A rental firm hires out small assembly cells to electronics makers during production ramp-ups. It needs a ceiling-mounted SCARA robot arm: two links swing level under a frame, and a vertical shaft at the outer end lifts and turns the tool. The arm picks a part about once a second, two shifts a day. Each unit changes site several times a year, gets knocked in transit, lies switched off between hires, and is repaired by the hirer's own fitters.

The frame has two rails, 40 mm deep and 190 mm apart, open between and above. They take four M10 screws on 216 × 160 mm and two 8 mm dowels. Tools clamp on a 20 h6 shaft end, 30 mm long. They need three 6 mm air lines and ten signal lines. The firm's controller cable ends in a 42-pole, size 10B plug.

The maker has sawing, turning, milling, grinding, sheet metal, welding, printing and painting, and buys castings, forgings, mouldings, extrusions, electronics and drive parts.

| Target | Value |
|---|---|
| Volume | 600 a year |
| Reach | 500 mm, every point inside the circle |
| Stroke | 150 mm |
| Payload | 5 kg |
| Steady downward push | at least 100 N |
| Tool speed, 5 kg swung about the base at 350 mm | at least 3 m/s |
| Lift speed | at least 0.8 m/s |
| Tool turning speed | at least 2,000°/s |
| Repeatability | 0.02 mm |
| Mass | at most 30 kg |
| Height above mounting face, unplugged | at most 220 mm |
| Raised tool end below mounting face | at most 600 mm |
| Protection | IP40 |
| Supply | 220 V, controller rated 1,150 W |
| Storage without losing axis positions | 6 months |
| Motor or belt change | arm stays on the frame |
| Factory cost without controller | at most €4,000 |

## Design

**What the brief asks of the joints**

The hard case is sideways, not vertical. With the elbow square, the tool is 354 mm from the base axis. At 560°/s (9.8 rad/s), 5 kg pulls outward with 5 × 9.8² × 0.354 = 170 N, about half a metre below the elbow bearing when the tool is down. The joints therefore need bearings that take tilt.

The full circle, the air lines and the rough handling settle most of the layout.

**Reaching the middle of the circle**

| Choice | Options | Decision |
|---|---|---|
| Links | 300 + 200 mm, or 250 + 250 mm | Equal. The unequal pair leaves a dead disc of 100 mm radius. |
| Lines to the tool | Hose outside, or through the joints | Through the joints. A hose would snag in transit and cross the space that the arm folds through. |
| Lift and turn | Screw beside a splined shaft, or both on one shaft | One shaft. With 72 mm nut flanges side by side, a 100 N push would put 7 N·m on the guide. |
| Tool-turning motor | Between quill and elbow, or in the tail | Tail. At floor level, only 32 mm is free between the intermediate shaft's housing and the elbow tower, for a 40 mm motor. |

To fold fully, the raised quill must pass under arm 1. A spacer at the elbow sets the undersides of the arms 284 mm apart, which leaves 26 mm above the quill. It costs height: the raised tool end is 532 mm below the mounting face.

**Hollow joints at J1 and J2**

A motor on the axis would block the lines, so each joint has a hollow strain wave unit with a crossed roller bearing. The motor stands beside it and drives by belt. The elbow passes three tubes and nine leads, a 21 mm bundle, in a 25 mm pipe inside a 29 mm bore. J1 has a 32 mm pipe in a 36 mm bore.

The belts reduce by 1.6 and the units by 31, so 6,000 rpm gives about 725°/s. The belt also keeps the reducer's input down to 3,750 rpm.

| Axis | Needed | Motor and reduction | Available, rated / peak |
|---|---|---|---|
| J1 | 9.8 rad/s in about 0.25 s; inertia about 2.5 kg·m² (estimate), so 100 N·m | 750 W, 49.6:1 | 54 / 100 N·m |
| J2 | About 0.8 kg·m² (estimate); 50 N·m gives 60 rad/s² | 400 W, 49.6:1 | 27 / 50 N·m |
| J3 | 100 N push; 55 N to hold 5.6 kg | 100 W, 2:1, 20 mm lead | 150 / 450 N |
| J4 | 0.18 N·m from the screw when holding 5.6 kg | 100 W, 10.2:1 | 3 / 9 N·m |

The reducers set the J1 and J2 torques, so the drives are limited to them. The bearings may see 550 N·m of tilt at J1 and 250 N·m at J2. At 250 N·m, the most loaded of the six M6 screws under the elbow carries 4 × 250 / (6 × 0.05) = 3.3 kN, well below its preload of about 9 kN (class 8.8).

With both joints flat out and the arm straight, 5 kg would pull with 990 N and tilt the elbow bearing with about 495 N·m. The controller must therefore limit speed by payload.

**One quill, two nuts**

A 20 mm ball screw spline carries the tool. Turning the screw nut alone lifts it; turning both nuts together rotates it. The lift motor must follow every J4 move. At full tool rotation that takes 0.2 m/s from the 1.0 m/s lift.

A single-stage 10.2:1 belt with a 15-tooth 5M pinion would need a 243 mm wheel in an arm 104 mm wide. J4 therefore has two stages, with an intermediate shaft.

Both small motors have brakes. If only the lift were braked, the load would wind the quill down through the held screw nut. Clamped collars, each locked by a dog-point screw, end the stroke on rubber 2 mm beyond each end.

**Materials at 600 a year**

The cost aim rules out die-casting tools. At perhaps €40,000 each, one would add €67 to every piece in the first year. Milling arm 1 from solid would start with an 8 kg block. Sand casting needs only patterns and cores.

The mass limit decides the base plate: in steel it would add 5 kg and bring the arm to 32 kg.

| Pieces | Material | Process | What it asks of the shape |
|---|---|---|---|
| Base housing, arm 1, arm 2 frame | A356 | Sand cast, milled | Draft, 2 mm stock on seats |
| Base plate, motor bracket, nut housing, lock blocks | 6061-T6 | Milled | Bores and threads from few sides |
| Neck, spacer, ring pulleys, pipes, quill well, idler housing | 6061-T6 | Turned | Round bodies, pilots |
| Arm 2 covers, hump, bottom cover, roll belt guard | ABS | Moulded | Even wall, draft |
| Connector plate, user panel, belt guard, partition, cover links | DC01 | Laser cut; partition also bent | Flat blanks |
| Motor plates, tie brackets | S235 | Laser cut; brackets also bent | 5 mm plates, 2 mm brackets |
| Lids | 5052-H32 | Laser cut | Flat |
| Idler shaft | C45 | Turned, ground | Keyways, bearing seats |
| Stop collars | Stainless 303 | Turned, slit | Clamp screw across the slit |

Reducers, motors, the matched quill set, belts, motor pulleys, bearings and connectors are bought.

**Lines that twist with the arm**

The bundle is tied on both sides of each joint. Between the J1 ties, 270 mm apart, ±225° of twist on a 12 mm radius lengthens an outer lead by √(270² + 47²) − 270 = 4 mm; it has 15 mm of slack. The leads have no jacket there and lie greased in a PTFE sleeve with the tubes. Service loops let the connector plate lift 120 mm and the bottom cover drop 70 mm.

**Building it, and repairing it on the frame**

1. Bolt the J1 reducer, motor and belt to the base plate; add guard, pipe, neck and lock block.
2. Build arm 1 with its elbow drive and lock block, and bolt it to the neck from below.
3. Hang the spacer, then arm 2 with the quill and lift drive fitted.
4. Thread and tie the harness, add the tail motor and its belt, then close the covers.

Every motor and belt lies behind a cover and can be changed with J1 and J2 bolted up. Motor mounts slide ±2 mm to tension their belts. Two AA cells keep the encoders' turn counts. They sit behind a side lid and are changed one at a time.

J1 and J2 have no brakes, so without locks the switched-off arm could swing onto a fitter's hand while it is carried. A block beside each joint therefore holds an M8 set screw. Before a move, the fitter sets arm 1 along the base, folds arm 2 under it and turns both screws into their holes. If a drive is started against its lock, the screw takes 100 / 0.056 = 1.8 kN at J1 or 50 / 0.049 = 1.0 kN at J2. On an M8's 33 mm² core, 1.8 kN is an easy 55 MPa; each block's two M6 screws have yet to be calculated, also for knocks in transit. In work the screws stand 3 mm clear, held by a nylon patch.

**Check against the brief**

| Target | Verdict |
|---|---|
| 600 a year | Not shown: the processes suit 12 a week, but the maker's hours must be added up |
| Reach 500 mm, full circle | Met: 250 + 250 mm, J2 turns ±225° |
| A pick a second, two shifts | To be tested; with 5 kg, four full J1 ramps of 0.25 s would fill the second at 100 N·m, above the 54 N·m rated, so heavy parts need shorter or gentler moves; the firm must say how heavy and how far, and the twisting leads need a life test |
| Stroke 150 mm | Met, plus 2 mm to each stop |
| Payload 5 kg | Met at limited speed: 55 N to hold, 150 N rated |
| Push 100 N | Met: 150 N rated |
| Swing 3 m/s with 5 kg | 3.4 m/s estimated at 560°/s; to be tested |
| Lift 0.8 m/s | Met: 1.0 m/s, 0.8 m/s at full tool rotation |
| Turning 2,000°/s | Met: 3,500°/s |
| Repeatability 0.02 mm | To be tested; one encoder step at J1 moves the tool 0.0005 mm, but the scatter of belts and reducers governs and is still to be worked out |
| Mass 30 kg | Met as drawn: 27.4 kg, which leaves 2.6 kg for the missing stops |
| 220 mm above | Met: 198 mm to the connector levers |
| 600 mm below | Met: 532 mm |
| IP40 | To be tested; gaps round quill well and spacer are 0.5 mm; the well's floor leaves 1.55 mm at the quill's straight grooves, but the screw nut under it only 0.85 mm, which stops a 1 mm wire; the helical groove isn't drawn, so the nut must come with wipers |
| 220 V, 1,150 W | To be tested; motor ratings total 1,350 W, so the controller must ration them |
| 6 months' storage | To be tested; two 2.4 Ah cells at 0.4 mA give 500 days |
| Repair on the frame | Met: the 186 mm wide base housing lifts out between the rails |
| Frame, tool end, lines, plug | Met as drawn: holes on 216 × 160 mm, 8 mm dowels, 20 mm shaft end 30 mm long, three air and ten signal lines, 42 poles; the quill's drawing must add the h6 |
| €4,000 | Not costed; sand castings, flat sheet parts and catalogue servos serve it, but drive parts and ABS moulding tools must be priced before release |

One weak spot I can't accept, and here the design misses a need: J1 and J2 have no hard stops, so a control fault could wind the harness until its 220 V leads tear. Before release, both joints need hard stops that trail along: a fixed stop allows less than one turn, and ±225° takes more. The trailing piece, its track and its buffers have still to be worked out; with the arm straight, 5 kg adds 5 × (0.5² − 0.354²) = 0.6 kg·m² to J1's 2.5, so at 720°/s (12.6 rad/s) J1 would bring them at least 3.1 × 12.6² / 2 = 246 J. The model still lacks the stops.

Weak spots I accept:

- Fully lowered, the quill stands 195 mm out of its nut and bends at least 0.3 mm under the 170 N side pull. Fast moves need settling time; how much of the one-second pick it takes is open and must be calculated.
- The J1 and J2 belts ring the harness. For the J2 belt, the harness must be unplugged in arm 2 and drawn up. The tail motor's belt rings the air, signal and earth lines to the user panel, which must come off to change it.
- The lift and spline belts ring the quill, which has to come out with its upper nut housing.
- A closed ceiling would need a 220 × 140 mm service opening over the hump.

design.py (build123d, millimetres) builds the pieces and their assembly, and ends with product, the parts list, where each made piece names the folder of its shop programs. Its other words: bodies: what moves as one, the first standing still; joins: how the copies of a body hold; joints: a tree, each at 0 in the pose drawn; stops: copies that meet at the end of a range; couples: gears, screws, belts and cables; cables: drawn only; order: each copy with the way it comes from, and how far; show: about six seconds of the product at work; stands: false if it is held, hung or bolted down; mounted: what a wall, door or bench holds; yearly: how many are made in a year; spec: the ratings, loads, sizes and flows of such a product; drives: what moves each axis; tools: tool points with their payload; unit: two parts of one bought reducer or screw. Part 1 of 4:

FILE: design.py
"""Ceiling-mounted four-axis SCARA robot: 500 mm reach, 150 mm stroke, 5 kg payload."""

import functools
import math
from types import SimpleNamespace as Sizes

from build123d import *


# Axes. Heights are from the mounting face; both arms point along their own -x.
ARM = 250
ARM1_Z, ARM2_Z = -170, -454  # undersides of the arms
J1_POSE, J2_POSE = -23, 18
SWING, ROLL, STROKE, LEAD = 225, 360, 150, 20
OVERRUN = 2  # from each end of the stroke to its buffer
TRAVEL = STROKE + 2 * OVERRUN

# Shop standards
THREAD = {3: (0.5, 2.5, 3.4), 4: (0.7, 3.3, 4.5), 5: (0.8, 4.2, 5.5), 6: (1, 5, 6.6), 8: (1.25, 6.8, 9), 10: (1.5, 8.5, 11)}  # pitch, tap drill, clearance hole
COUNTERBORE = {4: 8, 5: 10, 6: 11}
LEAD_IN = 0.5  # chamfer on pilots and seats
FIT = 0.02  # play of a pilot, taken off the spigot
STOCK, CAST_R = 2, 3  # machining stock and inside radius of castings
SLIDE = 2  # travel of a tensioning slot, each way
ECCENTRIC_D, ECCENTRIC_GAP = 6, 7  # hole for the eccentric key that pushes a belt tight, and its distance from what slides
SHEET, PANEL_T, MOTOR_PLATE_T = 2, 3, 5
DOWEL_D, DOWEL_L, DOWEL_HOLE = 5, 12, 7
CAP, BUTTON, SUNK, GRUB, DOG = "ISO4762", "ISO7380", "ISO10642", "ISO4026", "ISO4028"
WASHER = {4: (4.3, 9, 0.8), 5: (5.3, 10, 1)}  # ISO 7089


def circle_of(pcd, count, start=0):
    """Places on a bolt circle."""
    turns = [math.radians(start + 360 * k / count) for k in range(count)]
    return [(pcd / 2 * math.cos(t), pcd / 2 * math.sin(t)) for t in turns]


def corners(dx, dy, x=0, y=0):
    """The four places of a dx by dy pattern about (x, y)."""
    return [(x + i * dx / 2, y + j * dy / 2) for i, j in ((-1, -1), (1, -1), (1, 1), (-1, 1))]


def paired(*places):
    """Each place and its mirror image across the arm's middle."""
    return [(x, side * y) for x, y in places for side in (-1, 1)]


def shifted(places, x, y=0):
    return [(u + x, v + y) for u, v in places]


# A plan is a list of circles (x, y, r), anticlockwise, that a string is drawn round; a negative r is a hollow.
def oval(x0, x1, r):
    return [(x0, 0, r), (x1, 0, r)]


def oblong(length, width, r, x=0, y=0):
    return [(u, v, r) for u, v in corners(length - 2 * r, width - 2 * r, x, y)]


def barrelled(front, rear, barrel, blends):
    """An arm's plan: two round ends (x, r, half width at the barrel) and a barrel on the origin, blended in on each side."""
    (fx, fy, fr), (rx, ry, rr) = [(way * math.sqrt((barrel + r) ** 2 - (end[2] + r) ** 2), end[2] + r, -r) for way, end, r in zip((-1, 1), (front, rear), blends)]
    return [(front[0], 0, front[1]), (fx, -fy, fr), (0, 0, barrel), (rx, -ry, rr), (rear[0], 0, rear[1]), (rx, ry, rr), (0, 0, barrel), (fx, fy, fr)]


def belt_drive(profile, large, small, teeth, width):
    """A toothed belt stage; the distance of its shafts follows from the belt's length."""
    r1, r2 = (n * profile.pitch / math.tau for n in (large, small))
    span = teeth * profile.pitch / 2
    for _ in range(20):
        lean = math.asin((r1 - r2) / span)
        span = (teeth * profile.pitch - r1 * (math.pi + 2 * lean) - r2 * (math.pi - 2 * lean)) / (2 * math.cos(lean))
    return Sizes(profile=profile, large=large, small=small, teeth=teeth, width=width, face=width + 2, r1=r1, r2=r2, lean=lean, span=round(span, 2))


# Belt stages: HTD profiles, teeth of both pulleys and of the belt, width. Each span is set to over half the pull at the drive's peak
HTD5 = Sizes(name="HTD 5M", pitch=5, back=1.17, land=0.57, depth=2.16, root=1.55, tip=0.45, tooth=((0.6, 1.9), (1.45, 0.95), (1.6, 0)))
HTD3 = Sizes(name="HTD 3M", pitch=3, back=0.8, land=0.38, depth=1.28, root=0.95, tip=0.28, tooth=((0.45, 1.1), (0.95, 0)))
GROOVE_FLARE = 6  # degrees, of the flanks between the root's and the tips' radii
J1_BELT = belt_drive(HTD5, 48, 30, 76, 15)  # set to 90 N, pulls 120
J2_BELT = belt_drive(HTD5, 40, 25, 68, 9)  # set to 45 N, pulls 71
LIFT_BELT = belt_drive(HTD5, 36, 18, 66, 9)  # set to 35 N, pulls 59
SPLINE_BELT = belt_drive(HTD5, 42, 15, 82, 15)  # set to 145 N, pulls 269
ROLL_BELT = belt_drive(HTD3, 80, 22, 198, 9)  # set to 44 N, pulls 84

REDUCER_RATIO = 30  # with the flexspline held, the output turns with the input at 31 to 1
REDUCER_GAP, LIP_H, REDUCER_SCREWS, REDUCER_START = 0.3, 4, 12, 15
SEAL_CORD, SEAL_DEPTH, SEAL_WIDTH = 1.5, 1.15, 2.1  # O-ring in the seat
J1 = Sizes(size=32, lip=139, od=135, ring=23, waist=104, waist_z=-33, foot=108, face=-41, pilot=70, end=-44, spigot=100, spigot_h=8, pcd=122, m=5, grip=16,
           out_pcd=94, bore=36, shaft=44, head=54, top=22, in_pcd=45, in_m=4, teeth_r=41, seal=106, finish="blackened steel", rated=54, peak=100, grams=(1750, 1500, 750))
J2 = Sizes(size=25, lip=114, od=108, ring=21, waist=84 - FIT, waist_z=-27, foot=84 - FIT, face=-33, pilot=84, end=-33, spigot=78, spigot_h=6, pcd=97, m=4, grip=12,
           out_pcd=75, bore=29, shaft=35, head=42, top=17, in_pcd=35.5, in_m=3, teeth_r=32, seal=80, finish="bright steel", rated=27, peak=50, grams=(950, 720, 380))

# Servo motors with IEC 60072 style 80, 60 and 40 mm flanges, from the flange's face
J1_MOTOR = Sizes(watts=750, torque=2.39, frame=80, pilot=70, pcd=90, m=6, screws=4, flange=8, shaft=19, reach=35, key=6, body=81, brake=0, rotor=(42, 45), sockets=180, outlet=270, grams=(1600, 620))
J2_MOTOR = Sizes(watts=400, torque=1.27, frame=60, pilot=50, pcd=70, m=5, screws=4, flange=7, shaft=14, reach=30, key=5, body=64, brake=0, rotor=(30, 34), sockets=0, outlet=0, grams=(790, 280))
LIFT_MOTOR = Sizes(watts=100, torque=0.32, frame=40, pilot=30, pcd=46, m=4, screws=2, flange=5.5, shaft=8, reach=25, key=3, body=48, brake=27, rotor=(20, 25), sockets=0, outlet=0, grams=(290, 105))
ROLL_MOTOR = Sizes(**{**vars(LIFT_MOTOR), "sockets": 90, "outlet": 90})  # braked too, or the load would wind the quill down through the held screw nut
MOTOR_PILOT_H, CAP_H, CAP_WALL = 2.5, 27, 1.2
ENCODER_D, ENCODER_H, ENCODER_BORE, ENCODER_WING = 35, 23, 6, 23
SOCKET_WALL, SOCKET_H, SOCKET_SIDE, SOCKET_DROP, PLUG_L, PLUG_W, PLUG_H, PLUG_REACH = 1.5, 4, 7, 9, 14, 12, 10, 13
POWER_NOSE, ENCODER_NOSE = (9, 9), (11, 5)  # neither plug enters the other's socket

# Stock pulleys on the motors and the intermediate shaft
PULLEY_HUB_L, PULLEY_RIM = 8, 2
J1_PINION = Sizes(belt=J1_BELT, teeth=J1_BELT.small, bore=19, key=6, hub=36, flange=1.5, m=5, grams=85)
J2_PINION = Sizes(belt=J2_BELT, teeth=J2_BELT.small, bore=14, key=5, hub=28, flange=1.5, m=4, grams=48)
LIFT_PINION = Sizes(belt=LIFT_BELT, teeth=LIFT_BELT.small, bore=8, key=3, hub=20, flange=1.5, m=3, grams=26)
ROLL_PINION = Sizes(belt=ROLL_BELT, teeth=ROLL_BELT.small, bore=8, key=3, hub=20, flange=1, m=3, grams=15)
IDLER_PINION = Sizes(belt=SPLINE_BELT, teeth=SPLINE_BELT.small, bore=10, key=3, hub=20, flange=1, m=4, grams=20)
IDLER_WHEEL = Sizes(belt=ROLL_BELT, teeth=ROLL_BELT.large, bore=10, key=3, hub=20, flange=1, m=4, grams=95)
WHEEL_DISH_D, WHEEL_WEB = 58, 3  # the idler wheel is a web-type pulley, whose hub reaches up to the belt's middle

# Ring pulleys on the reducers and nuts, each with its flange underneath
RING_SKIRT, RING_TEETH_Z, RING_WEB, RING_SCREWS = 2, 0.5, 6, 6
NUT_END, NUT_PCD = 40, 30
J1_PULLEY = Sizes(belt=J1_BELT, pilot=J1.head, bore=J1.bore, pcd=J1.in_pcd, m=J1.in_m, dish=60)
J2_PULLEY = Sizes(belt=J2_BELT, pilot=J2.head, bore=J2.bore, pcd=J2.in_pcd, m=J2.in_m, dish=48)
LIFT_PULLEY = Sizes(belt=LIFT_BELT, pilot=0, bore=22, pcd=NUT_PCD, m=4, dish=NUT_END)  # it hangs under its nut, which its dish fits
SPLINE_PULLEY = Sizes(belt=SPLINE_BELT, pilot=NUT_END, bore=22, pcd=NUT_PCD, m=4, dish=50)


def belt_level(pulley):
    """The belt's middle above a ring pulley's origin."""
    return RING_TEETH_Z + pulley.belt.face / 2


def web_bottom(pulley):
    return 0 if pulley.pilot else -RING_SKIRT


# Base plate, from J1 on the mounting face. It hangs on an open frame; a closed ceiling needs a service opening 220 x 140 over the hump, which lifts 75 to come off.
BASE_X, PLATE_L, PLATE_W, PLATE_T, PLATE_R = 42, 240, 240, 20, 10
PLATE = oblong(PLATE_L, PLATE_W, PLATE_R, BASE_X)
MOUNT_HOLES = corners(160, 216, BASE_X + 5)  # M10 cap screws on ISO 7089 washers, into the machine frame
MOUNT_THREADS = corners(160, 216, BASE_X - 20)  # M10, for bolts from above
MOUNT_DOWELS, MOUNT_DOWEL_D, MOUNT_DOWEL_DEPTH = paired((BASE_X + 10, 108)), 8, 5
MOUNT_SPOT_D, MOUNT_SPOT_DEPTH = 21, 8  # the hump passes 7 under the heads
BASE_EARTH = (0, 68)
BLIND = {3: 7, 4: 10, 5: 11, 6: 13, 8: 19}  # depth of blind threads

# Mastering. With the arms straight along the base and the harness untwisted, a gauge pins a reamed hole on each side of J1, and of J2.
# For J4 it is pinned under the frame and lies on the quill's flat; J3 is set at its upper stop
BASE_HOME, NECK_HOME_Z, ARM1_HOME, FRAME_HOME = (0, 76), 36, (-ARM + 65, 0), (-ARM + 42, 0)

# Base housing and connector plate
HOUSING_L, HOUSING_W, HOUSING_H, HOUSING_R, HOUSING_EDGE, HOUSING_DRAFT = 212, 160, 163, 7, 4, 3
HOUSING_WALL, HOUSING_ROOF = 4.5, 6
FOOT_L, FOOT_W, FOOT_T = 238, 186, 3
FOOT_SCREWS = paired(*[(BASE_X + 80 * k, 87) for k in (-1, 0, 1)], *[(BASE_X + 113 * k, 40) for k in (-1, 1)])
PANEL_X, PANEL_L, PANEL_W, PANEL_Z = 3, 102, 128, 164
HATCH = oblong(96, 104, 9, PANEL_X)
PANEL_SCREWS = corners(82, 116, PANEL_X)
MAIN_AT, MAIN_FLANGE, MAIN_BODY, MAIN_CUT, MAIN_INSERT = (4, 29), (93, 43, 4), (72, 24), (60, 35), (57, 32, -20, 26)  # size 10B bulkhead housing
PANEL = oblong(PANEL_L, PANEL_W, 6, PANEL_X)
MAIN_WINDOW = oblong(*MAIN_CUT, 2, *MAIN_AT)
MAIN_SCREWS = corners(83, 32)
INSERT_LUGS, INSERT_SCREWS, INSERT_PLAY = (78, 10, 3.5), circle_of(70, 2), 0.2  # the insert is the harness's own plug, and is screwed in from behind
LEVER_SIDE = ((19, 27), (22, 31), (27, 30), (35, 20), (39, 13), (50, 12), (50, 7), (36, 5), (29, 8), (29, 17), (25, 25), (21, 24))
LEVER_T, LEVER_GRIP, LEVER_PIVOT = 3, (48, 9.5, 4, 5), (33, 10)
BASE_UNIONS = [(-28 + 21 * k, -11) for k in range(3)]
BASE_SOCKET, PLATE_EARTH = (-7, -36), (29, -40)
UNION_D, UNION_AF, UNION_OUT, UNION_IN, TUBE_D = 12, 14, 21, 12, 6  # M12 x 1 bulkhead union
PANEL_NUT_T = 2
USER_D, USER_FLANGE, USER_FLANGE_T, USER_OUT, USER_IN = 16, 23, 2.5, 14, 10  # 16 mm ten-pole socket
USER_SCREWS = corners(17, 17)
REAR_PLUG_D, REAR_PLUG_H, REAR_NOSE_D, REAR_NOSE_H = 10, 7, 8, 5  # keyed plugs behind the user sockets, button and lamp

# J1 motor bracket and belt guard
BRACKET_L, BRACKET_H, BRACKET_TOP, BRACKET_FOOT = 84, 38, 10, 8
BRACKET_INSIDE, BRACKET_OUTSIDE, BRACKET_W = 72, 88, 128
BRACKET_SLOTS = corners(60, 108)
BRACKET_ECCENTRICS = paired((J1_BELT.span - BRACKET_L / 2 - ECCENTRIC_GAP, 54))
POST_H, POST_AF, POST_STUD = 30, 7, 8
GUARD = oblong(90, 120, 6, -5)
GUARD_POSTS = corners(60, 104)

# Battery lid in the housing's far side, from the middle of its inner face. The board comes out on it, and its two cells are changed one after the other
BATTERY_X, BATTERY_Z, BATTERY_SINK, BATTERY_PLAY = 85, 95, 1.5, 0.5
BATTERY_LID_SIZE, BATTERY_LID_R = (92, 84), 8
BATTERY_OUTLINE, BATTERY_WINDOW, BATTERY_SCREWS = oblong(*BATTERY_LID_SIZE, BATTERY_LID_R), oblong(84, 58, 5), corners(72, 72)
BATTERY_BOSS_D, BATTERY_BOSS_H = 11, 10
CLINCH_L, CLINCH_D = 8, 4.2
BOARD_L, BOARD_W, BOARD_T, BOARD_R, BOARD_HOLE = 80, 54, 1.6, 2, 3.2
BOARD_SCREWS = corners(72, 46)
CELL_ROWS, CELL_PEG_D = (2, -16), 2.6
CELL_PEGS = [(way * 23.25, y - way * 6) for y in CELL_ROWS for way in (-1, 1)]  # of the AA holders
BOARD_SOCKETS = [(-6 + 10 * k, 22) for k in range(4)]

# Cable pipes and tie brackets
PIPE_WALL, PIPE_FLANGE_T, PIPE_RIM = 1, 6, 4.5
TIE_T, TIE_W, TIE_WAIST, TIE_TIP, TIE_HEEL = 2, 10, 7, 7, 10
TIE_FOOT_L, TIE_FOOT_W, TIE_HOLE, TIE_SPAN, TIE_FORK_X, TIE_FORK_W = 19, 32, 14, 23, 8.5, 11  # the fork straddles a tower screw's head
BASE_TIE, SHOULDER_TIE, SHORT_TIE = Sizes(z=68, aside=0), Sizes(z=23, aside=38), Sizes(z=24, aside=0)  # the tie's place, from the foot
SHOULDER_TIE_BEARING, TOWER_TIE_BEARING = 270, 240
STRAP_W, STRAP_NOTCH = 4.8, 5.2
J1_PIPE = Sizes(bore=32, length=POST_H + PLATE_T - J1.end, bundle=12)
J2_PIPE = Sizes(bore=25, length=75, bundle=10.5)
RISER_OFF = 2  # half the J2 bundle lies on each flap of the partition, with its centre so far off


def tie_screws(pipe, bearing):
    """The two screws of a tie bracket that stands on that bearing from the harness."""
    return [tuple(Vector(place).rotate(Axis.Z, bearing))[:2] for place in paired((pipe.bundle + TIE_HOLE, TIE_SPAN / 2))]


def pipe_screws(pipe):
    """Four screws hold a pipe; the first two also hold the tie bracket."""
    return tie_screws(pipe, 180) + tie_screws(pipe, 0)


# Neck and arm 1, from J1 on the arm's underside
ARM1_R, ARM1_H, ARM1_DRAFT = 65.5, 61, 1
NECK_D, NECK_H = 112, -PLATE_T + J1.face - ARM1_Z - ARM1_H
NECK_BORE, NECK_SPIGOT, NECK_SPIGOT_H, NECK_RECESS, NECK_GRIP = 40, 46, 4, 4, 18
NECK_SCREWS, NECK_DOWEL = circle_of(76, 6, 30), (-38, 0)
ROOM_R, ROOM_FLOOR, ROOM_ROOF, ROOM_EDGE, ROOM_CORNER = 57.5, 8, 54, 5, 10
NECK_PAD_X, ELBOW_PAD_X = -62, -166  # centres of the corners where the pads end
NECK_PAD_Z, ELBOW_PAD_Z, ELBOW_PAD_D = 47, 12, 100
LID_D, LID_T, LID_OPENING, LID_SCREWS = 112, 3, 94, circle_of(102, 4, 45)
J2_MOTOR_X, J2_PLATE_Z, BOSS_D = -ARM + J2_BELT.span, 38, 13
J2_PLATE = Sizes(motor=J2_MOTOR, outline=oblong(70, 90, 12, -5), slots=corners(40, 74, -8))
FLAP_X, FLAP_Y, FLAP_W, FLAP_L, FLAP_R, FLAP_LEAN = 32, 32.5, 26, 17, 2, 10  # a flap on each side of the partition, which the rising harness is tied to
FLAP_WAIST, FLAP_TIE_Z = 20, 10
PARTITION = [(-38, 0, 12), (0, -38, 12), (15, -FLAP_Y - 3, -3), *[(x, y, 1) for x, y in paired((FLAP_X + FLAP_W / 2, FLAP_Y - 1))], (15, FLAP_Y + 3, -3), (0, 38, 12)]
PARTITION_POSTS = circle_of(88, 4)[1:]
ARM1_EARTH, ARM1_EARTH_Z = (-122, 0), 16

# Hump cover, from J2 on top of arm 1
HUMP_SPAN, HUMP_R, HUMP_H, HUMP_DRAFT, HUMP_EDGE = 87, 54, 78, 1.5, 4
HUMP_KINK, HUMP_SLOPES, HUMP_KINK_R, HUMP_CROWN = (0, 57), (29, 33), 60, 76  # the slope's ridge steepens at a hollow kink
HUMP_FOOT_R, HUMP_FOOT_BLEND, HUMP_SCREW_R = 64, 2, 60
HUMP_SCREWS = [*paired((0, HUMP_SCREW_R), (HUMP_SPAN, HUMP_SCREW_R)), (-HUMP_SCREW_R, 0), (HUMP_SPAN + HUMP_SCREW_R, 0)]
SHELL, ROOT_R = 2.5, 1  # wall and inside radius of mouldings
ARM1_OPENING = oval(-ARM, -ARM + HUMP_SPAN, 51)

# Spacer
FLANGE_D, FLANGE_H, FLANGE_EDGE, SPACER_D = 98, 22, 2, 64
FLANGE_RECESS, SPACER_RECESS, SPACER_BORE, FLANGE_SINK, FLANGE_GRIP = 2, 3, 35, 9, 12
SPACER_SCREWS, SPACER_DOWEL = circle_of(50, 6), (0, 25)
FLANGE_Z = ARM1_Z + J2.face + FLANGE_RECESS - ARM2_Z  # its top, above the underside of arm 2

# Transport locks. A block beside J1's neck and one beside J2's flange each hold a set screw, which is turned into a hole to pin the joint:
# arm 1 along the base, arm 2 folded under it. They are drawn with the screws backed out
LOCK_W, LOCK_DEPTH, LOCK_SPAN, LOCK_GRIP, LOCK_EDGE, LOCK_GAP = 44, 21, 28, 13, 10, 1.5
LOCK_SCREW_L, LOCK_HOLE_D, LOCK_HOLE = 25, 8.4, 8
J1_LOCK = Sizes(reducer=J1, r=NECK_D / 2, z=-PLATE_T - ARM1_Z - ARM1_H - NECK_HOME_Z, bearing=270)
J2_LOCK = Sizes(reducer=J2, r=FLANGE_D / 2, z=ARM1_Z - ARM2_Z - FLANGE_Z + FLANGE_H / 2, bearing=30)

# Arm 2 cover, from J2 on the arm's underside. Its two halves come off sideways, with the arm in place.
TAIL_X, BARREL_R, COVER_R, COVER_H, COVER_DRAFT, COVER_EDGE = 121, 66, 51, 191, 1, 5
CROWN, LAP, LAP_WALL, LAP_PLAY, COVER_PAD_D = 0.6, 3, 1.2, 0.2, 9  # draft from the seam, and the lap along it
LINK_L, LINK_W, LINK_SCREWS = 18, 28, corners(10, 20)  # links under the seam
NOSE_LINK, TAIL_LINK = 9, 35  # degrees down the arc, length down the slope
COVER_UPPER = barrelled((-ARM, 45, 50), (TAIL_X - 2, 47, 47), BARREL_R, (100, 4))
SKIRT_R, SKIRT_H = 52, 33
ROOF_FLAT, ROOF_NOSE, ROOF_SLOPE, ROOF_BLEND = (-60, 77), (-310, 147), 36, 20
CREASES = ((-ARM, 95, 12), (TAIL_X, 131, 9))  # end of the arm, height there, slope
QUILL_BOSS_D, QUILL_BOSS_Z, QUILL_BOSS_BLEND, QUILL_HOLE, SPACER_HOLE = 50, 182, 3, 44.5, 106
DUST_RING_D, DUST_RING_BORE, DUST_RING_T = SPACER_HOLE - 1, SPACER_D - 2, 5  # black ring in the top
SILL_T, SILL_GAP = 2, 0.5  # lip inside the cover's foot, which closes it to the frame
COVER_SCREWS, COVER_SCREW_Z = [-240 + 172 * k for k in range(3)], 20

# Arm 2 frame
FRAME_R, FRAME_POCKET_R, FRAME_DRAFT, FRAME_FLOOR, FRAME_SEAT, FRAME_WALL_Z, FRAME_RIM_Z = 47.5, 37, 1, 12, 10, 64, 28
FRAME_BARREL = barrelled((-120, FRAME_R, FRAME_R), (80, FRAME_R, FRAME_R), 62, (100, 7))
FRAME_REBATE, REBATE_H = barrelled((-ARM, 46, 46), (TAIL_X, 46, 46), 60.5, (100, 9)), 3  # milled round the underside, for the cover's lip
TOWER_R, TOWER_WALL, TOWER_H, TOWER_DRAFT, DECK_Z, DECK_SEAT_D = 51, 7, 110, 2, 96, 72
LIFT_WINDOW, ROLL_WINDOW = Sizes(bearing=180, z=70, d=30, bore=24, lip=37), Sizes(bearing=45, z=65, d=40, bore=32, lip=48)  # with their grommets; the cable tie is reached through the second
WINDOW_DEPTH, GROMMET_LIP_T, LEDGE_Z, LEDGE_W = 16, 2, 48, 46  # the ledge round the tower is cut down under the first
SPACER_L = FLANGE_Z - FLANGE_H + 2 * SPACER_RECESS - TOWER_H
DUST_GROOVE_Z = COVER_H - DUST_RING_T - TOWER_H + SPACER_RECESS  # above the tube's lower end
LIFT_X, IDLER_X = -ARM + LIFT_BELT.span, -ARM + SPLINE_BELT.span
ROLL_X = IDLER_X + ROLL_BELT.span
WALL_FACED_TO, SEAT_R, IDLER_HOLE, ROLL_HOLE = -118, 36.5, 44, 30
ROLL_SEAT, ROLL_SEAT_Z = oblong(68, 2 * SEAT_R, 9, ROLL_X), 7
ARM2_EARTH, CLIP_AT, CLIP_POST_H = (-70, -23), (-70, 14), 50  # a P-clip on a standoff holds the lift motor's two leads
P_CLIP_D, P_CLIP_W, P_CLIP_T, P_CLIP_GAP, P_CLIP_SCREW, P_CLIP_HOLE = 10, 10, 1.2, 0.2, 13, 4.4
P_CLIP_AXIS = P_CLIP_D / 2 + P_CLIP_T
EARTH_SEAT, IDLER_SEAT = [(*ARM2_EARTH, 10), (*CLIP_AT, 10)], oval(IDLER_X - SLIDE, IDLER_X + SLIDE, SEAT_R)
LIFT_OUTLINE = [(-24, -39, 6), (24, -39, 6), (27, -26, -6), (27, 26, -6), (24, 39, 6), (-24, 39, 6)]  # cut back over the idler housing's screws
LIFT_PLATE = Sizes(motor=LIFT_MOTOR, outline=LIFT_OUTLINE, slots=corners(42, 76))
ROLL_PLATE = Sizes(motor=ROLL_MOTOR, outline=oblong(62, 71, 8), slots=corners(44, 56))

# Ball screw spline 20 x 20 with rotary nuts, and its stops, above the underside of arm 2
QUILL_D, QUILL_BORE, QUILL_L, QUILL_TIP_Z, TOOL_END = 20, 14, 334, -76, 30
QUILL_FLAT, GROOVE_R, GROOVE_PCD, GROOVES = (10, 12, 1), 1.5, 21.4, 3  # the helical groove is left off
COLLAR_D, COLLAR_H, BUFFER_D, BUFFER_T, SLEEVE_D = 40, 11, 36, 2, 35
COLLAR_SLIT, COLLAR_SCREW_X, COLLAR_SEAT = 1.5, 13.5, 6
DOG_D, DOG_L, DOG_POCKET_D, DOG_POCKET_DEPTH, DOG_SCREW_L = 3.5, 2.5, 3.6, 2, 10  # an M5 dog point locks each collar in a pocket of the quill
LANDING_T, LANDING_BORE = 6, 23  # buffer on the floor of the well
LANDING_Z = QUILL_TIP_Z + QUILL_L - COLLAR_H - TRAVEL - LANDING_T
NUT_OD, NUT_FLANGE, NUT_FLANGE_T, NUT_SCREWS = 56, 72, 6, circle_of(64, 6, 30)
NUT_HOUSING_T, NUT_HOUSING = 10, [(0, 0, 46), (38, -38, 8), (38, 38, 8)]
NUT_HOUSING_SCREWS, NUT_HOUSING_DOWELS = paired((16, 42), (-30, 30)), paired((36, 39))
NUT_HOUSING_TOP = FRAME_WALL_Z + NUT_HOUSING_T
WELL_Z = NUT_HOUSING_TOP + NUT_FLANGE_T  # the well that the upper collar sinks into
WELL_BORE, WELL_OD, WELL_HOLE, WELL_FLOOR, WELL_FLANGE_T, WELL_L = 41.5, 43.5, 21.5, 4, LANDING_Z - WELL_Z, QUILL_BOSS_Z - 1 - WELL_Z
SPLINE_NUT = Sizes(seat=FRAME_SEAT, ring=12, low=QUILL_TIP_Z + TOOL_END + COLLAR_H + BUFFER_T, high=22)
SCREW_NUT = Sizes(seat=NUT_HOUSING_TOP, ring=15, low=NUT_HOUSING_TOP - 26.5, high=LANDING_Z - WELL_FLOOR - 1)

# Intermediate shaft of J4, above the underside of arm 2. A 6201 (C 6.8 kN) locates it under the pinion, and a 6001 (5.1 kN) floats in the idler wheel's dish.
# The set belts load them with 610 and 410 N, which gives the pair 35,000 h at a quarter of the top speed
FIXED, FLOATING = Sizes(code=6201, race=18.4, od=32, w=10, z=8), Sizes(code=6001, race=17.1, od=28, w=8, z=-8.5)
BEARING_BORE, SEAT_PLAY = 12, 0.01  # H7, in which the outer rings slide
WAVE_BORE, WAVE_OD, WAVE_T, WAVE_H, WAVES = 23, 27.6, 0.3, 1.9, 3  # free height 3.4: it preloads the bearings with 40 N
SHIM_BORE, SHIM_T = 22, 0.5  # keeps the wave washer off the aluminium lip
IDLER_HEAD, IDLER_HUB, IDLER_FLANGE, IDLER_FLANGE_T, IDLER_LOW, IDLER_HIGH, IDLER_LIP = 40, 38, 70, 6, -12.5, 21, 23
IDLER_LIP_Z, SHAFT_SEAT = FLOATING.z - WAVE_H - SHIM_T, BEARING_BORE + 0.005  # k5
IDLER_SLOTS, IDLER_ECCENTRIC = corners(22, 51), (IDLER_X - IDLER_FLANGE / 2 - ECCENTRIC_GAP, 0)
CLIP_GROOVE, CLIP_GROOVE_W, CLIP_T = 33.7, 1.3, 1.2  # DIN 472
ROLL_BELT_Z = -10
SHAFT_COLLAR, SHAFT_END, SHAFT_LOW, SHAFT_STEPS, SHAFT_HIGH = 16.5, IDLER_WHEEL.bore - FIT, -24.5, (ROLL_BELT_Z, 21.5), 48.5
KEY, KEY_L, KEY_EDGE, KEYWAY_R, KEY_Z = IDLER_WHEEL.key, 12, 0.2, 3.2, (SHAFT_LOW + 7.5, SHAFT_HIGH - 7.5)  # DIN 6885 A

# Bottom cover and user panel
PAN_H, PAN_DRAFT, PAN_EDGE = 30, 1.5, 4
PAN_PLAN = barrelled((-120, 47, 47), (99, 47, 47), 61.5, (40, 40))
PAN_SCREWS, PAN_BOSS_D, PAN_WELL_D = paired((-62, 16), (62, 32)), 11.5, 6.6
PAN_WINDOW, USER_PANEL_D, USER_PANEL_SCREWS = 94, 112, circle_of(102, 4, 45)
ARM2_UNIONS, ARM2_SOCKET = [(0, 0), *paired((-26, 10.5))], (26, 0)
BUTTON_PLACES, BUTTON_D, BUTTON_IN, BUTTON_GUARD = paired((14, 36)), 12, 18, 3  # run lamp and brake release
PANEL_EARTH = (-41, 0)
LUG_T, LUG_L, LUG_BARREL = 0.8, 18, 4.6  # earth lugs
LOCK_WASHER, LOCK_TEETH = (4.3, 8, 0.5), 8  # DIN 6797 A
NUT_AF, NUT_H = 7, 3.2  # ISO 4032 M4

# Roll belt guard, under the tower: one duct inside the belt's loop, and one beside each span
DUCT_PLATE_D, DUCT_WALL, DUCT_L, DUCT_DRAFT, DUCT_SCREWS = 110, 2, 23.5, 0.6, circle_of(100, 3)
MAIN_DUCT, SIDE_DUCT_D = [(-28, 0, 20.5), (30, 0, 13.3)], 18

UP = (Align.CENTER, Align.CENTER, Align.MIN)
DOWN = (Align.CENTER, Align.CENTER, Align.MAX)
OVER = Rot(180, 0, 0)


# Shapes that many pieces share
def wrap(circles, grow=0.0):
    """Centre, radius, start and end of each arc of a plan, which is offset outward by grow."""
    circles = [(Vector(x, y), r + grow) for x, y, r in circles]
    normals = []
    for (a, ra), (b, rb) in zip(circles, circles[1:] + circles[:1]):
        lean = (ra - rb) / (b - a).length
        lean = math.copysign(1, lean) if abs(lean) > 1 - 1e-9 else lean
        normals.append((b - a).normalized().rotate(Axis.Z, -math.degrees(math.acos(lean))))
    return [(centre, r, centre + normals[k - 1] * r, centre + normals[k] * r) for k, (centre, r) in enumerate(circles)]


def plan(circles, z=0.0, grow=0.0):
    """A plan as a face at height z."""
    arcs, edges, lift = wrap(circles, grow), [], Vector(0, 0, z)
    for (centre, r, start, end), following in zip(arcs, arcs[1:] + arcs[:1]):
        edges.append(Edge.make_tangent_arc(start + lift, Vector(0, 0, 1).cross((start - centre) / r), end + lift))
        if (following[2] - end).length > 1e-4:
            edges.append(Edge.make_line(end + lift, following[2] + lift))
    return Face(Wire(edges))


def taper(height, degrees):
    return height * math.tan(math.radians(degrees))


def drafted(circles, z0, z1, draft, grow=0.0):
    """A prism on a plan, which narrows from z0 to z1."""
    with BuildPart() as prism:
        loft([plan(circles, z0, grow), plan(circles, z1, grow - taper(abs(z1 - z0), draft))], ruled=True)
    return prism.part


def section(*points):
    """Half a section through the z axis, from corners (diameter, z) or (diameter, z, chamfer)."""
    return Face(Wire.make_polygon([(d / 2, 0, z) for d, z in chamfered(points)]))


def chamfered(points):
    points = [p for k, p in enumerate(points) if p[:2] != points[k - 1][:2]]
    out = []
    for k, (d, z, *edge) in enumerate(points):
        for other in (points[k - 1], points[(k + 1) % len(points)]) if edge else ():
            share = edge[0] / math.hypot((other[0] - d) / 2, other[1] - z)
            out.append((d + (other[0] - d) * share, z + (other[1] - z) * share))
        out += [] if edge else [(d, z)]
    return out


def at(places, z=0.0, turn=Rot()):
    """Locations for places (x, y) at one height; turn=OVER for what comes from below."""
    return [Pos(x, y, z) * turn for x, y in places]


def sideways(bearing, z, reach=0.0, x=0.0):
    """A place whose -z points level at the upright through (x, 0), from reach away on that bearing."""
    return Pos(x, 0, z) * Rot(0, 0, bearing) * Pos(reach, 0, 0) * Rot(0, 90, 0)


def drill_point(d):
    return taper(d / 2, 20)  # 140 degree drills


@functools.cache
def blind_thread(m):
    """A blind tapped hole below the origin, with its tap drill three pitches deeper."""
    pitch, drill, _ = THREAD[m]
    deep = BLIND[m] + 3 * pitch
    with BuildPart() as hole:
        revolve(section((0, 0), (m, 0), (m, -BLIND[m]), (drill, -BLIND[m]), (drill, -deep), (0, -deep - drill_point(drill))))
    return hole.part


@functools.cache
def dowel_hole(d=DOWEL_D, depth=DOWEL_HOLE):
    """A reamed blind hole below the origin, with its pilot hole a little deeper."""
    pilot = d - 0.2
    with BuildPart() as hole:
        revolve(section((0, 0), (d, 0), (d, -depth), (pilot, -depth), (pilot, -depth - 1), (0, -depth - 1 - drill_point(pilot))))
    return hole.part


@functools.cache
def seat(d, depth):
    """A bore below the origin, with a lead-in at its mouth."""
    with BuildPart() as hole:
        revolve(section((0, 0), (d + 2 * LEAD_IN, 0), (d, -LEAD_IN), (d, -depth), (0, -depth)))
    return hole.part


def clear(m):
    return THREAD[m][2]


def sunk_d(m):
    return 2.24 * m  # head of ISO 10642


@functools.cache
def countersink(m, depth):
    with BuildPart() as hole:
        revolve(section((0, -depth), (clear(m), -depth), (clear(m), (clear(m) - sunk_d(m)) / 2), (sunk_d(m) + 1, 0.5), (0, 0.5)))
    return hole.part


def reducer_screws(pcd):
    return circle_of(pcd, REDUCER_SCREWS, REDUCER_START)


def motor_screws(motor):
    return circle_of(motor.pcd, motor.screws, 45)


def tip_d(profile, teeth):
    return round(teeth * profile.pitch / math.pi - 2 * profile.land, 2)


def rim_d(profile, teeth):
    return round(tip_d(profile, teeth) + 2 * PULLEY_RIM)


def groove_side(profile, teeth):
    """The +y side of a pulley's groove on +x: the ends of the root's arc, of the flank and of the tip's round."""
    r, flank = tip_d(profile, teeth) / 2, Vector(1, 0).rotate(Axis.Z, GROOVE_FLARE)
    across = flank.rotate(Axis.Z, 90)
    foot = Vector(r - profile.depth + profile.root, 0) + across * profile.root
    knee = foot + flank * (math.sqrt((r - profile.tip) ** 2 - (foot.dot(across) + profile.tip) ** 2) - foot.dot(flank))
    return foot, knee, (knee + across * profile.tip).normalized() * r


def toothed(profile, teeth, z):
    """The face of a timing pulley, with a groove on +x."""
    r, pitch = tip_d(profile, teeth) / 2, 360 / teeth
    foot, knee, crest = groove_side(profile, teeth)
    side = [Edge.make_line(foot, knee), Edge.make_tangent_arc(knee, knee - foot, crest)]
    root = Edge.make_three_point_arc((foot.X, -foot.Y), (r - profile.depth, 0), foot)
    land = Edge.make_three_point_arc(crest, Vector(r, 0).rotate(Axis.Z, pitch / 2), Vector(crest.X, -crest.Y).rotate(Axis.Z, pitch))
    tooth = [root, *side, land, *[edge.mirror(Plane.XZ).rotate(Axis.Z, pitch) for edge in side[::-1]]]
    return Face(Wire([edge.rotate(Axis.Z, k * pitch).translate((0, 0, z)) for k in range(teeth) for edge in tooth]))


# Base
def make_base_plate():
    with BuildPart() as plate:
        extrude(plan(PLATE, -PLATE_T), PLATE_T)
        with Locations(at([(0, 0)], -PLATE_T, OVER)):
            add(seat(J1.spigot, PLATE_T), mode=Mode.SUBTRACT)
        with Locations(at(MOUNT_HOLES, -PLATE_T, OVER)):
            CounterBoreHole(clear(10) / 2, MOUNT_SPOT_D / 2, MOUNT_SPOT_DEPTH)
        with Locations(at(reducer_screws(J1.pcd), -PLATE_T, OVER)):
            add(blind_thread(J1.m), mode=Mode.SUBTRACT)
        with Locations(MOUNT_THREADS):
            Hole(10 / 2)
        with Locations(MOUNT_DOWELS):
            add(dowel_hole(MOUNT_DOWEL_D, MOUNT_DOWEL_DEPTH), mode=Mode.SUBTRACT)
        with Locations(on(Rot(0, 0, J1_LOCK.bearing), lock_feet(J1_LOCK), -PLATE_T, OVER)):
            add(blind_thread(6), mode=Mode.SUBTRACT)
        with Locations(at([BASE_HOME], -PLATE_T, OVER)):
            add(dowel_hole(), mode=Mode.SUBTRACT)
        with Locations(BRACKET_ECCENTRICS):
            add(dowel_hole(ECCENTRIC_D), mode=Mode.SUBTRACT)
        with Locations(FOOT_SCREWS):
            add(blind_thread(3), mode=Mode.SUBTRACT)
        with Locations(*GUARD_POSTS, BASE_EARTH):
            add(blind_thread(4), mode=Mode.SUBTRACT)
        with Locations(shifted(BRACKET_SLOTS, J1_BELT.span)):
            add(blind_thread(5), mode=Mode.SUBTRACT)
    return plate.part


def housing_body(inset, z0, z1):
    """The tapered box with round corners and top edges."""
    less = 2 * (inset + taper(z0, HOUSING_DRAFT))
    with BuildPart() as body:
        with BuildSketch(Plane.XY.offset(z0)):
            with Locations((BASE_X, 0)):
                Rectangle(HOUSING_L - less, HOUSING_W - less)
        extrude(amount=z1 - z0, taper=HOUSING_DRAFT)
        fillet(body.edges().group_by(Axis.Z)[1], HOUSING_R - inset / 4)
        fillet(body.edges().group_by(Axis.Z)[-1], HOUSING_EDGE)
    return body.part


def housing_outside():
    with BuildPart() as casting:
        add(drafted(oblong(FOOT_L, FOOT_W, PLATE_R, BASE_X), -STOCK, FOOT_T, HOUSING_DRAFT))
        add(housing_body(0, 0, HOUSING_H))
        fillet(casting.faces().filter_by(Plane.XY).sort_by(Axis.Z)[1].inner_wires()[0].edges(), 2.5)
        add(drafted(PANEL, HOUSING_H - 1, PANEL_Z + STOCK, 45, PANEL_Z - HOUSING_H + 1))
    return casting.part


def battery_seat():
    """The floor of the lid's recess; its z points out of the housing."""
    return Pos(BATTERY_X, HOUSING_W / 2 - taper(BATTERY_Z, HOUSING_DRAFT), BATTERY_Z) * Rot(HOUSING_DRAFT - 90, 0, 0) * Pos(0, 0, -BATTERY_SINK)


def housing_room():
    with BuildPart() as room:
        add(housing_body(HOUSING_WALL, -STOCK, HOUSING_H - HOUSING_ROOF))
        with Locations([battery_seat() * place for place in at(BATTERY_SCREWS)]):
            Cone(BATTERY_BOSS_D / 2, BATTERY_BOSS_D / 2 + 1, BATTERY_BOSS_H, align=DOWN, mode=Mode.SUBTRACT)
        fillet([wire.edge() for face in room.faces() for wire in face.inner_wires()], CAST_R)
    return room.part


def make_base_housing():
    with BuildPart() as housing:
        add(housing_outside())
        add(housing_room(), mode=Mode.SUBTRACT)
        split(bisect_by=Plane.XY, keep=Keep.TOP)
        split(bisect_by=Plane.XY.offset(PANEL_Z), keep=Keep.BOTTOM)
        extrude(plan(HATCH, PANEL_Z), -2 * HOUSING_ROOF, mode=Mode.SUBTRACT)
        with Locations(at(PANEL_SCREWS, PANEL_Z)):
            Hole(4 / 2, 2 * HOUSING_ROOF)
        with Locations(at(FOOT_SCREWS, FOOT_T)):
            add(countersink(3, FOOT_T), mode=Mode.SUBTRACT)
        extrude(battery_seat() * plan(BATTERY_OUTLINE, 0, BATTERY_PLAY), 2 * BATTERY_SINK, mode=Mode.SUBTRACT)
        extrude(battery_seat() * plan(BATTERY_WINDOW), -BATTERY_BOSS_H, mode=Mode.SUBTRACT)
        with Locations([battery_seat() * place for place in at(BATTERY_SCREWS)]):
            Cylinder(4 / 2, BATTERY_BOSS_H + 1, align=DOWN, mode=Mode.SUBTRACT)
    return housing.part


def make_battery_lid():
    with BuildPart() as lid:
        extrude(plan(BATTERY_OUTLINE), LID_T)
        for places, d in ((BATTERY_SCREWS, clear(4)), (BOARD_SCREWS, CLINCH_D)):
            with Locations(places):
                Hole(d / 2)
    return lid.part


def make_connector_plate():
    with BuildPart() as plate:
        extrude(plan(PANEL), PANEL_T)
        extrude(plan(MAIN_WINDOW), PANEL_T, mode=Mode.SUBTRACT)
        with Locations(*PANEL_SCREWS, *shifted(MAIN_SCREWS, *MAIN_AT), PLATE_EARTH):
            Hole(clear(4) / 2)
        with Locations(shifted(INSERT_SCREWS, *MAIN_AT)):
            Hole(3 / 2)
        with Locations(BASE_UNIONS):
            Hole(panel_hole(UNION_D) / 2)
        with Locations(BASE_SOCKET):
            Hole(panel_hole(USER_D) / 2)
            with Locations(USER_SCREWS):
                Hole(3 / 2)
    return plate.part


def panel_hole(d):
    return d + 0.3


def make_j1_motor_bracket():
    with BuildPart() as bracket:
        Box(BRACKET_L, BRACKET_W, BRACKET_FOOT, align=UP)
        Box(BRACKET_L, BRACKET_OUTSIDE, BRACKET_H, align=UP)
        Box(BRACKET_L, BRACKET_INSIDE, BRACKET_H - BRACKET_TOP, align=UP, mode=Mode.SUBTRACT)
        with Locations((0, 0, BRACKET_H)):
            add(seat(J1_MOTOR.pilot, BRACKET_TOP), mode=Mode.SUBTRACT)
            with Locations(motor_screws(J1_MOTOR)):
                Hole(J1_MOTOR.m / 2, BRACKET_TOP)
        with BuildSketch():
            with Locations(BRACKET_SLOTS):
                SlotCenterToCenter(2 * SLIDE, clear(5))
        extrude(amount=BRACKET_FOOT, mode=Mode.SUBTRACT)
    return bracket.part


def lock_feet(lock):
    """The two screws of a lock block; x points out from the joint's axis."""
    return paired((lock.reducer.lip / 2 + LOCK_GAP + LOCK_DEPTH / 2, LOCK_SPAN / 2))


def lock_block(lock):
    """It hangs beside a reducer, and its nose reaches in under the reducer's ring."""
    nose, foot, low, under = lock.r + LOCK_GAP, lock.reducer.lip / 2 + LOCK_GAP, -lock.z - LOCK_EDGE, -lock.reducer.ring - 2
    back = foot + LOCK_DEPTH
    with BuildPart() as block:
        with BuildSketch(Plane.XZ):
            Polygon((nose, low), (back, low), (back, 0), (foot, 0), (foot, under), (nose, under), align=None)
        extrude(amount=LOCK_W / 2, both=True)
        with Locations(at(lock_feet(lock), low, OVER)):
            CounterBoreHole(clear(6) / 2, COUNTERBORE[6] / 2, -low - LOCK_GRIP)
        with Locations(sideways(0, -lock.z, back)):
            Cylinder(8 / 2, back - lock.r, align=DOWN, mode=Mode.SUBTRACT)
    return block.part


def make_j1_lock_block():
    return lock_block(J1_LOCK)


def make_j2_lock_block():
    return lock_block(J2_LOCK)


def pipe_od(pipe):
    return pipe.bore + 2 * PIPE_WALL


def pipe_carrier(outline, pipe, posts):
    """A sheet over a belt that carries a cable pipe."""
    with BuildPart() as sheet:
        extrude(plan(outline), SHEET)
        Hole(panel_hole(pipe_od(pipe)) / 2)
        with Locations(*posts, *pipe_screws(pipe)):
            Hole(clear(4) / 2)
    return sheet.part


def make_belt_guard():
    return pipe_carrier(GUARD, J1_PIPE, GUARD_POSTS)


def flap_places():
    """The axes of the partition's two bends; z runs up the flap, and y out through it."""
    return [Pos(FLAP_X, 0, 2 * SHEET) * Rot(0, 0, turn) * Pos(0, FLAP_Y, 0) * Rot(FLAP_LEAN, 0, 0) for turn in (0, 180)]


def partition_flap():
    """It turns its bend and its flat face to the leads, and has a waist for their tie."""
    with BuildPart() as flap:
        with BuildSketch(Plane.XZ.offset(-SHEET)) as face:
            Rectangle(FLAP_W, FLAP_L, align=(Align.CENTER, Align.MIN))
            fillet(face.vertices().group_by(Axis.Y)[-1], FLAP_R)
            with Locations((-FLAP_W / 2, FLAP_TIE_Z), (FLAP_W / 2, FLAP_TIE_Z)):
                Rectangle(FLAP_W - FLAP_WAIST, STRAP_NOTCH, mode=Mode.SUBTRACT)
        extrude(amount=-SHEET)
        revolve(flap.faces().sort_by(Axis.Z)[0], -Axis.X, 90 + FLAP_LEAN)
    return flap.part


def make_belt_partition():
    with BuildPart() as partition:
        add(pipe_carrier(PARTITION, J2_PIPE, PARTITION_POSTS))
        with Locations(flap_places()):
            add(partition_flap())
    return partition.part


def pipe_flange_d(pipe):
    return round(2 * (math.hypot(*pipe_screws(pipe)[0]) + PIPE_RIM))


def cable_pipe(pipe):
    """It lines a reducer's spinning bore; its flange lies under the sheet, on z = 0."""
    od, flange = pipe_od(pipe), pipe_flange_d(pipe)
    with BuildPart() as tube:
        revolve(section((pipe.bore, SHEET, LEAD_IN), (od, SHEET), (od, 0), (flange, 0), (flange, -PIPE_FLANGE_T), (od, -PIPE_FLANGE_T, 1), (od, -pipe.length), (pipe.bore, -pipe.length, LEAD_IN)))
        with Locations(pipe_screws(pipe)):
            Hole(4 / 2)
    return tube.part


def make_j1_cable_pipe():
    return cable_pipe(J1_PIPE)


def make_j2_cable_pipe():
    return cable_pipe(J2_PIPE)


def tie_upright(tie):
    """The corners (y, z) of a tie bracket's upright. Its finger has a waist for the cable tie, and points up or aside."""
    half, heel, notch = TIE_W / 2, TIE_FOOT_W / 2, STRAP_NOTCH / 2
    side = [(half, -TIE_TIP), (half, -notch), (TIE_WAIST / 2, -notch), (TIE_WAIST / 2, notch), (half, notch), (half, TIE_TIP)]
    finger = side + [(-across, along) for across, along in side[::-1]]
    if tie.aside:
        finger = [(heel, tie.z - half), *[(tie.aside + along, tie.z - across) for across, along in finger[1:-1]], (0, tie.z + half)]
    else:
        finger = [(heel, TIE_HEEL), *[(across, tie.z + along) for across, along in finger]]
    return [(heel, 0), *finger, (-heel, TIE_HEEL), (-heel, 0)]


def tie_bracket(tie):
    """Its upright stands on x = 0 beside the harness, on a forked foot with two screws."""
    top, wide = tie.z + TIE_TIP, TIE_FOOT_W + tie.aside
    with BuildPart() as bracket:
        with BuildSketch(Plane.XZ) as side:
            Polygon((0, 0), (TIE_FOOT_L, 0), (TIE_FOOT_L, TIE_T), (TIE_T, TIE_T), (TIE_T, top), (0, top), align=None)
            fillet(side.vertices().sort_by_distance((0, 0))[0], 2 * TIE_T)
            fillet(side.vertices().sort_by_distance((TIE_T, TIE_T))[0], TIE_T)
        extrude(amount=wide, both=True)
        with BuildSketch(Plane.YZ):
            Polygon(*tie_upright(tie), align=None)
        extrude(amount=TIE_FOOT_L, mode=Mode.INTERSECT)
        with Locations((TIE_FORK_X, 0)):
            Box(TIE_FOOT_L, TIE_FORK_W, TIE_T, align=(Align.MIN, Align.CENTER, Align.MIN), mode=Mode.SUBTRACT)
        with Locations(paired((TIE_HOLE, TIE_SPAN / 2))):
            Hole(clear(4) / 2)
    return bracket.part


def make_base_tie_bracket():
    return tie_bracket(BASE_TIE)


def make_shoulder_tie_bracket():
    return tie_bracket(SHOULDER_TIE)


def make_tie_bracket():
    return tie_bracket(SHORT_TIE)


def make_battery_board():
    with BuildPart() as board:
        extrude(plan(oblong(BOARD_L, BOARD_W, BOARD_R)), BOARD_T)
        with Locations(BOARD_SCREWS):
            Hole(BOARD_HOLE / 2)
        with Locations(CELL_PEGS):
            Hole(CELL_PEG_D / 2)
    return board.part


def ring_pulley(pulley):
    """A dished pulley with one flange, centred on the end of a hollow shaft or nut by its pilot or its dish."""
    profile, teeth, top = pulley.belt.profile, pulley.belt.large, RING_TEETH_Z + pulley.belt.face
    rim = rim_d(profile, teeth)
    with BuildPart() as wheel:
        with Locations((0, 0, -RING_SKIRT)):
            Cylinder(rim / 2, RING_SKIRT + RING_TEETH_Z, align=UP)
        extrude(toothed(profile, teeth, RING_TEETH_Z), pulley.belt.face)
        if pulley.pilot:
            with Locations(at([(0, 0)], -RING_SKIRT, OVER)):
                add(seat(pulley.pilot, RING_SKIRT), mode=Mode.SUBTRACT)
        with Locations((0, 0, top)):
            add(seat(pulley.dish, top - web_bottom(pulley) - RING_WEB), mode=Mode.SUBTRACT)
        Hole(pulley.bore / 2)
        with Locations(circle_of(pulley.pcd, RING_SCREWS)):
            Hole(clear(pulley.m) / 2)
    return wheel.part


def make_j1_pulley():
    return ring_pulley(J1_PULLEY)


def make_j2_pulley():
    return ring_pulley(J2_PULLEY)


def make_lift_pulley():
    return ring_pulley(LIFT_PULLEY)


def make_spline_pulley():
    return ring_pulley(SPLINE_PULLEY)


# Arm 1
def make_neck():
    spigot, floor = NECK_SPIGOT - FIT, NECK_H - NECK_RECESS
    with BuildPart() as neck:
        revolve(section((NECK_BORE, -NECK_SPIGOT_H, LEAD_IN), (spigot, -NECK_SPIGOT_H, LEAD_IN), (spigot, 0), (NECK_D, 0, LEAD_IN), (NECK_D, NECK_H, LEAD_IN),
                        (J1.pilot, NECK_H, LEAD_IN), (J1.pilot, floor), (NECK_BORE, floor, LEAD_IN)))
        with Locations(at(reducer_screws(J1.out_pcd), 0, OVER)):
            CounterBoreHole(clear(J1.m) / 2, COUNTERBORE[J1.m] / 2, NECK_H - NECK_GRIP)
        with Locations(at(NECK_SCREWS, 0, OVER)):
            add(blind_thread(8), mode=Mode.SUBTRACT)
        with Locations(sideways(J1_LOCK.bearing, NECK_HOME_Z, NECK_D / 2)):
            add(dowel_hole(LOCK_HOLE_D, LOCK_HOLE), mode=Mode.SUBTRACT)
        with Locations(*at([NECK_DOWEL], 0, OVER), neck_home()):
            add(dowel_hole(), mode=Mode.SUBTRACT)
    return neck.part


def neck_home():
    return sideways(90, NECK_HOME_Z, NECK_D / 2)


def j2_bosses():
    return shifted(J2_PLATE.slots, J2_MOTOR_X)


@functools.cache
def arm1_room():
    """The hollow of arm 1, round its pads and bosses."""
    with BuildPart() as room:
        pad, roof, y = ELBOW_PAD_Z + STOCK, NECK_PAD_Z - STOCK, ROOM_R - ROOM_CORNER
        for outline, low, high in ((oval(-ARM, 0, ROOM_R), pad, roof),
                                   ([(-ARM, 0, ROOM_R), (NECK_PAD_X, -y, ROOM_CORNER), (NECK_PAD_X, y, ROOM_CORNER)], pad, ROOM_ROOF),
                                   ([(ELBOW_PAD_X, y, ROOM_CORNER), (ELBOW_PAD_X, -y, ROOM_CORNER), (0, 0, ROOM_R)], ROOM_FLOOR, roof)):
            with BuildPart() as space:
                extrude(plan(outline, low), high - low)
                fillet(space.edges().filter_by(Plane.XY), ROOM_EDGE)
        with Locations(at(j2_bosses(), J2_PLATE_Z + STOCK)):
            Cone(BOSS_D / 2 + 1, BOSS_D / 2, J2_PLATE_Z, align=DOWN, mode=Mode.SUBTRACT)
        with Locations(at([ARM1_EARTH], ARM1_EARTH_Z + STOCK)):
            Cone(BOSS_D / 2 + 1, BOSS_D / 2, ARM1_EARTH_Z, align=DOWN, mode=Mode.SUBTRACT)
        feet = [wire.edge() for floor in room.faces().filter_by(Plane.XY) for wire in floor.inner_wires() if floor.center().Z < pad + 1]
        fillet(feet, CAST_R)
    return room.part


def arm1_outside():
    return drafted(oval(-ARM, 0, ARM1_R), -STOCK, ARM1_H + STOCK, ARM1_DRAFT)

def make_arm_1():
    with BuildPart() as arm:
        add(arm1_outside())
        add(arm1_room(), mode=Mode.SUBTRACT)
        split(bisect_by=Plane.XY, keep=Keep.TOP)
        split(bisect_by=Plane.XY.offset(ARM1_H), keep=Keep.BOTTOM)
        extrude(plan(ARM1_OPENING, ARM1_H), ROOM_ROOF - ARM1_H - ROOM_EDGE, mode=Mode.SUBTRACT)
        # shoulder: seat of the neck, reached through the lid
        with Locations(OVER):
            CounterBoreHole(LID_OPENING / 2, (LID_D + 0.5) / 2, LID_T, NECK_PAD_Z)
        with Locations(LID_SCREWS):
            Hole(3 / 2, ROOM_FLOOR + 1)
        with Locations((0, 0, ARM1_H)):
            add(seat(NECK_SPIGOT, ARM1_H - NECK_PAD_Z), mode=Mode.SUBTRACT)
            with Locations(NECK_SCREWS):
                Hole(clear(8) / 2, ARM1_H - NECK_PAD_Z)
            with Locations(NECK_DOWEL):
                add(dowel_hole(), mode=Mode.SUBTRACT)
            with Locations(tie_screws(J1_PIPE, SHOULDER_TIE_BEARING)):
                Hole(4 / 2, ARM1_H - NECK_PAD_Z)
            with Locations(shifted(HUMP_SCREWS[:-1], -ARM)):
                add(blind_thread(3), mode=Mode.SUBTRACT)
            with Locations(shifted(HUMP_SCREWS[-1:], -ARM)):
                Hole(3 / 2, ARM1_H - ROOM_ROOF)
        # elbow: seat of the reducer, posts of the partition, bosses of the motor plate
        with Locations((-ARM, 0, ELBOW_PAD_Z)):
            Cylinder(ELBOW_PAD_D / 2, 2 * STOCK, align=UP, mode=Mode.SUBTRACT)
        with Locations(at([(-ARM, 0)], 0, OVER)):
            add(seat(J2.spigot, ELBOW_PAD_Z), mode=Mode.SUBTRACT)
        with Locations(on(Pos(-ARM, 0, 0) * Rot(0, 0, J2_LOCK.bearing), lock_feet(J2_LOCK))):
            Hole(6 / 2, ELBOW_PAD_Z + STOCK + 1)
        with Locations(at([ARM1_HOME], 0, OVER)):
            add(dowel_hole(), mode=Mode.SUBTRACT)
        with Locations(shifted(reducer_screws(J2.pcd) + PARTITION_POSTS, -ARM)):
            Hole(4 / 2, ELBOW_PAD_Z + STOCK + 1)
        with Locations(at(j2_bosses(), J2_PLATE_Z) + at([ARM1_EARTH], ARM1_EARTH_Z)):
            Cylinder(BOSS_D / 2 + 1, 2 * STOCK, align=UP, mode=Mode.SUBTRACT)
            add(blind_thread(4), mode=Mode.SUBTRACT)
    return arm.part


def make_arm_1_lid():
    with BuildPart() as lid:
        Cylinder(LID_D / 2, LID_T, align=UP)
        with Locations(at(LID_SCREWS, 0, OVER)):
            add(countersink(3, LID_T), mode=Mode.SUBTRACT)
    return lid.part


def motor_plate(plate):
    """It centres a motor and slides in its slots to tension the belt."""
    with BuildPart() as sheet:
        with BuildSketch():
            add(plan(plate.outline))
            with Locations(plate.slots):
                SlotCenterToCenter(2 * SLIDE, clear(4), mode=Mode.SUBTRACT)
        extrude(amount=MOTOR_PLATE_T)
        with Locations((0, 0, MOTOR_PLATE_T)):
            add(seat(plate.motor.pilot, MOTOR_PLATE_T), mode=Mode.SUBTRACT)
        with Locations(motor_screws(plate.motor)):
            Hole(plate.motor.m / 2)
    return sheet.part


def make_j2_motor_plate():
    return motor_plate(J2_PLATE)


def make_lift_motor_plate():
    return motor_plate(LIFT_PLATE)


def make_roll_motor_plate():
    return motor_plate(ROLL_PLATE)


def hump_slope(inset):
    """All that lies under the crowned slope, which falls toward the elbow in two pitches."""
    (low, high), kink = [Vector(1, 0).rotate(Axis.Z, slope) for slope in HUMP_SLOPES], Vector(HUMP_KINK)
    middle = (low + high).normalized()
    knee = kink + middle.rotate(Axis.Z, -90) * HUMP_CROWN / middle.dot(low)
    with BuildPart() as slope:
        with BuildLine(Plane.XZ) as path:
            FilletPolyline([(p.X, p.Y) for p in (knee - low * ARM / 2, knee, knee + high * ARM)], radius=HUMP_CROWN + HUMP_KINK_R)
        with BuildSketch(Plane(path.wire() @ 0, (0, 1, 0), path.wire() % 0)):
            Circle(HUMP_CROWN - inset)
        sweep(path=path.wire())
    return slope.part


@functools.cache
def hump_body(inset=0.0):
    with BuildPart() as body:
        add(drafted(oval(0, HUMP_SPAN, HUMP_R), 0, HUMP_H - inset, HUMP_DRAFT, -inset))
        add(hump_slope(inset), mode=Mode.INTERSECT)
        sides_and_top = [face for face in body.faces() if not 0.1 < face.normal_at().Z < 0.99]
        fillet([e for face in sides_and_top for e in face.edges() if e.bounding_box().min.Z > 1], HUMP_EDGE - inset)
    return body.part


def hump_outside():
    with BuildPart() as body:
        add(hump_body())
        add(drafted(oval(0, HUMP_SPAN, HUMP_FOOT_R), 0, SHELL, HUMP_DRAFT))
        fillet(body.faces().filter_by(Plane.XY).sort_by(Axis.Z)[1].inner_wires()[0].edges(), HUMP_FOOT_BLEND)
    return body.part


def hump_sinks():
    with BuildPart() as sinks:
        with Locations(at(HUMP_SCREWS, SHELL)):
            add(countersink(3, SHELL))
    return sinks.part


def make_hump_cover():
    with BuildPart() as cover:
        add(hump_outside())
        add(hump_body(SHELL), mode=Mode.SUBTRACT)
        add(hump_sinks(), mode=Mode.SUBTRACT)
    return cover.part
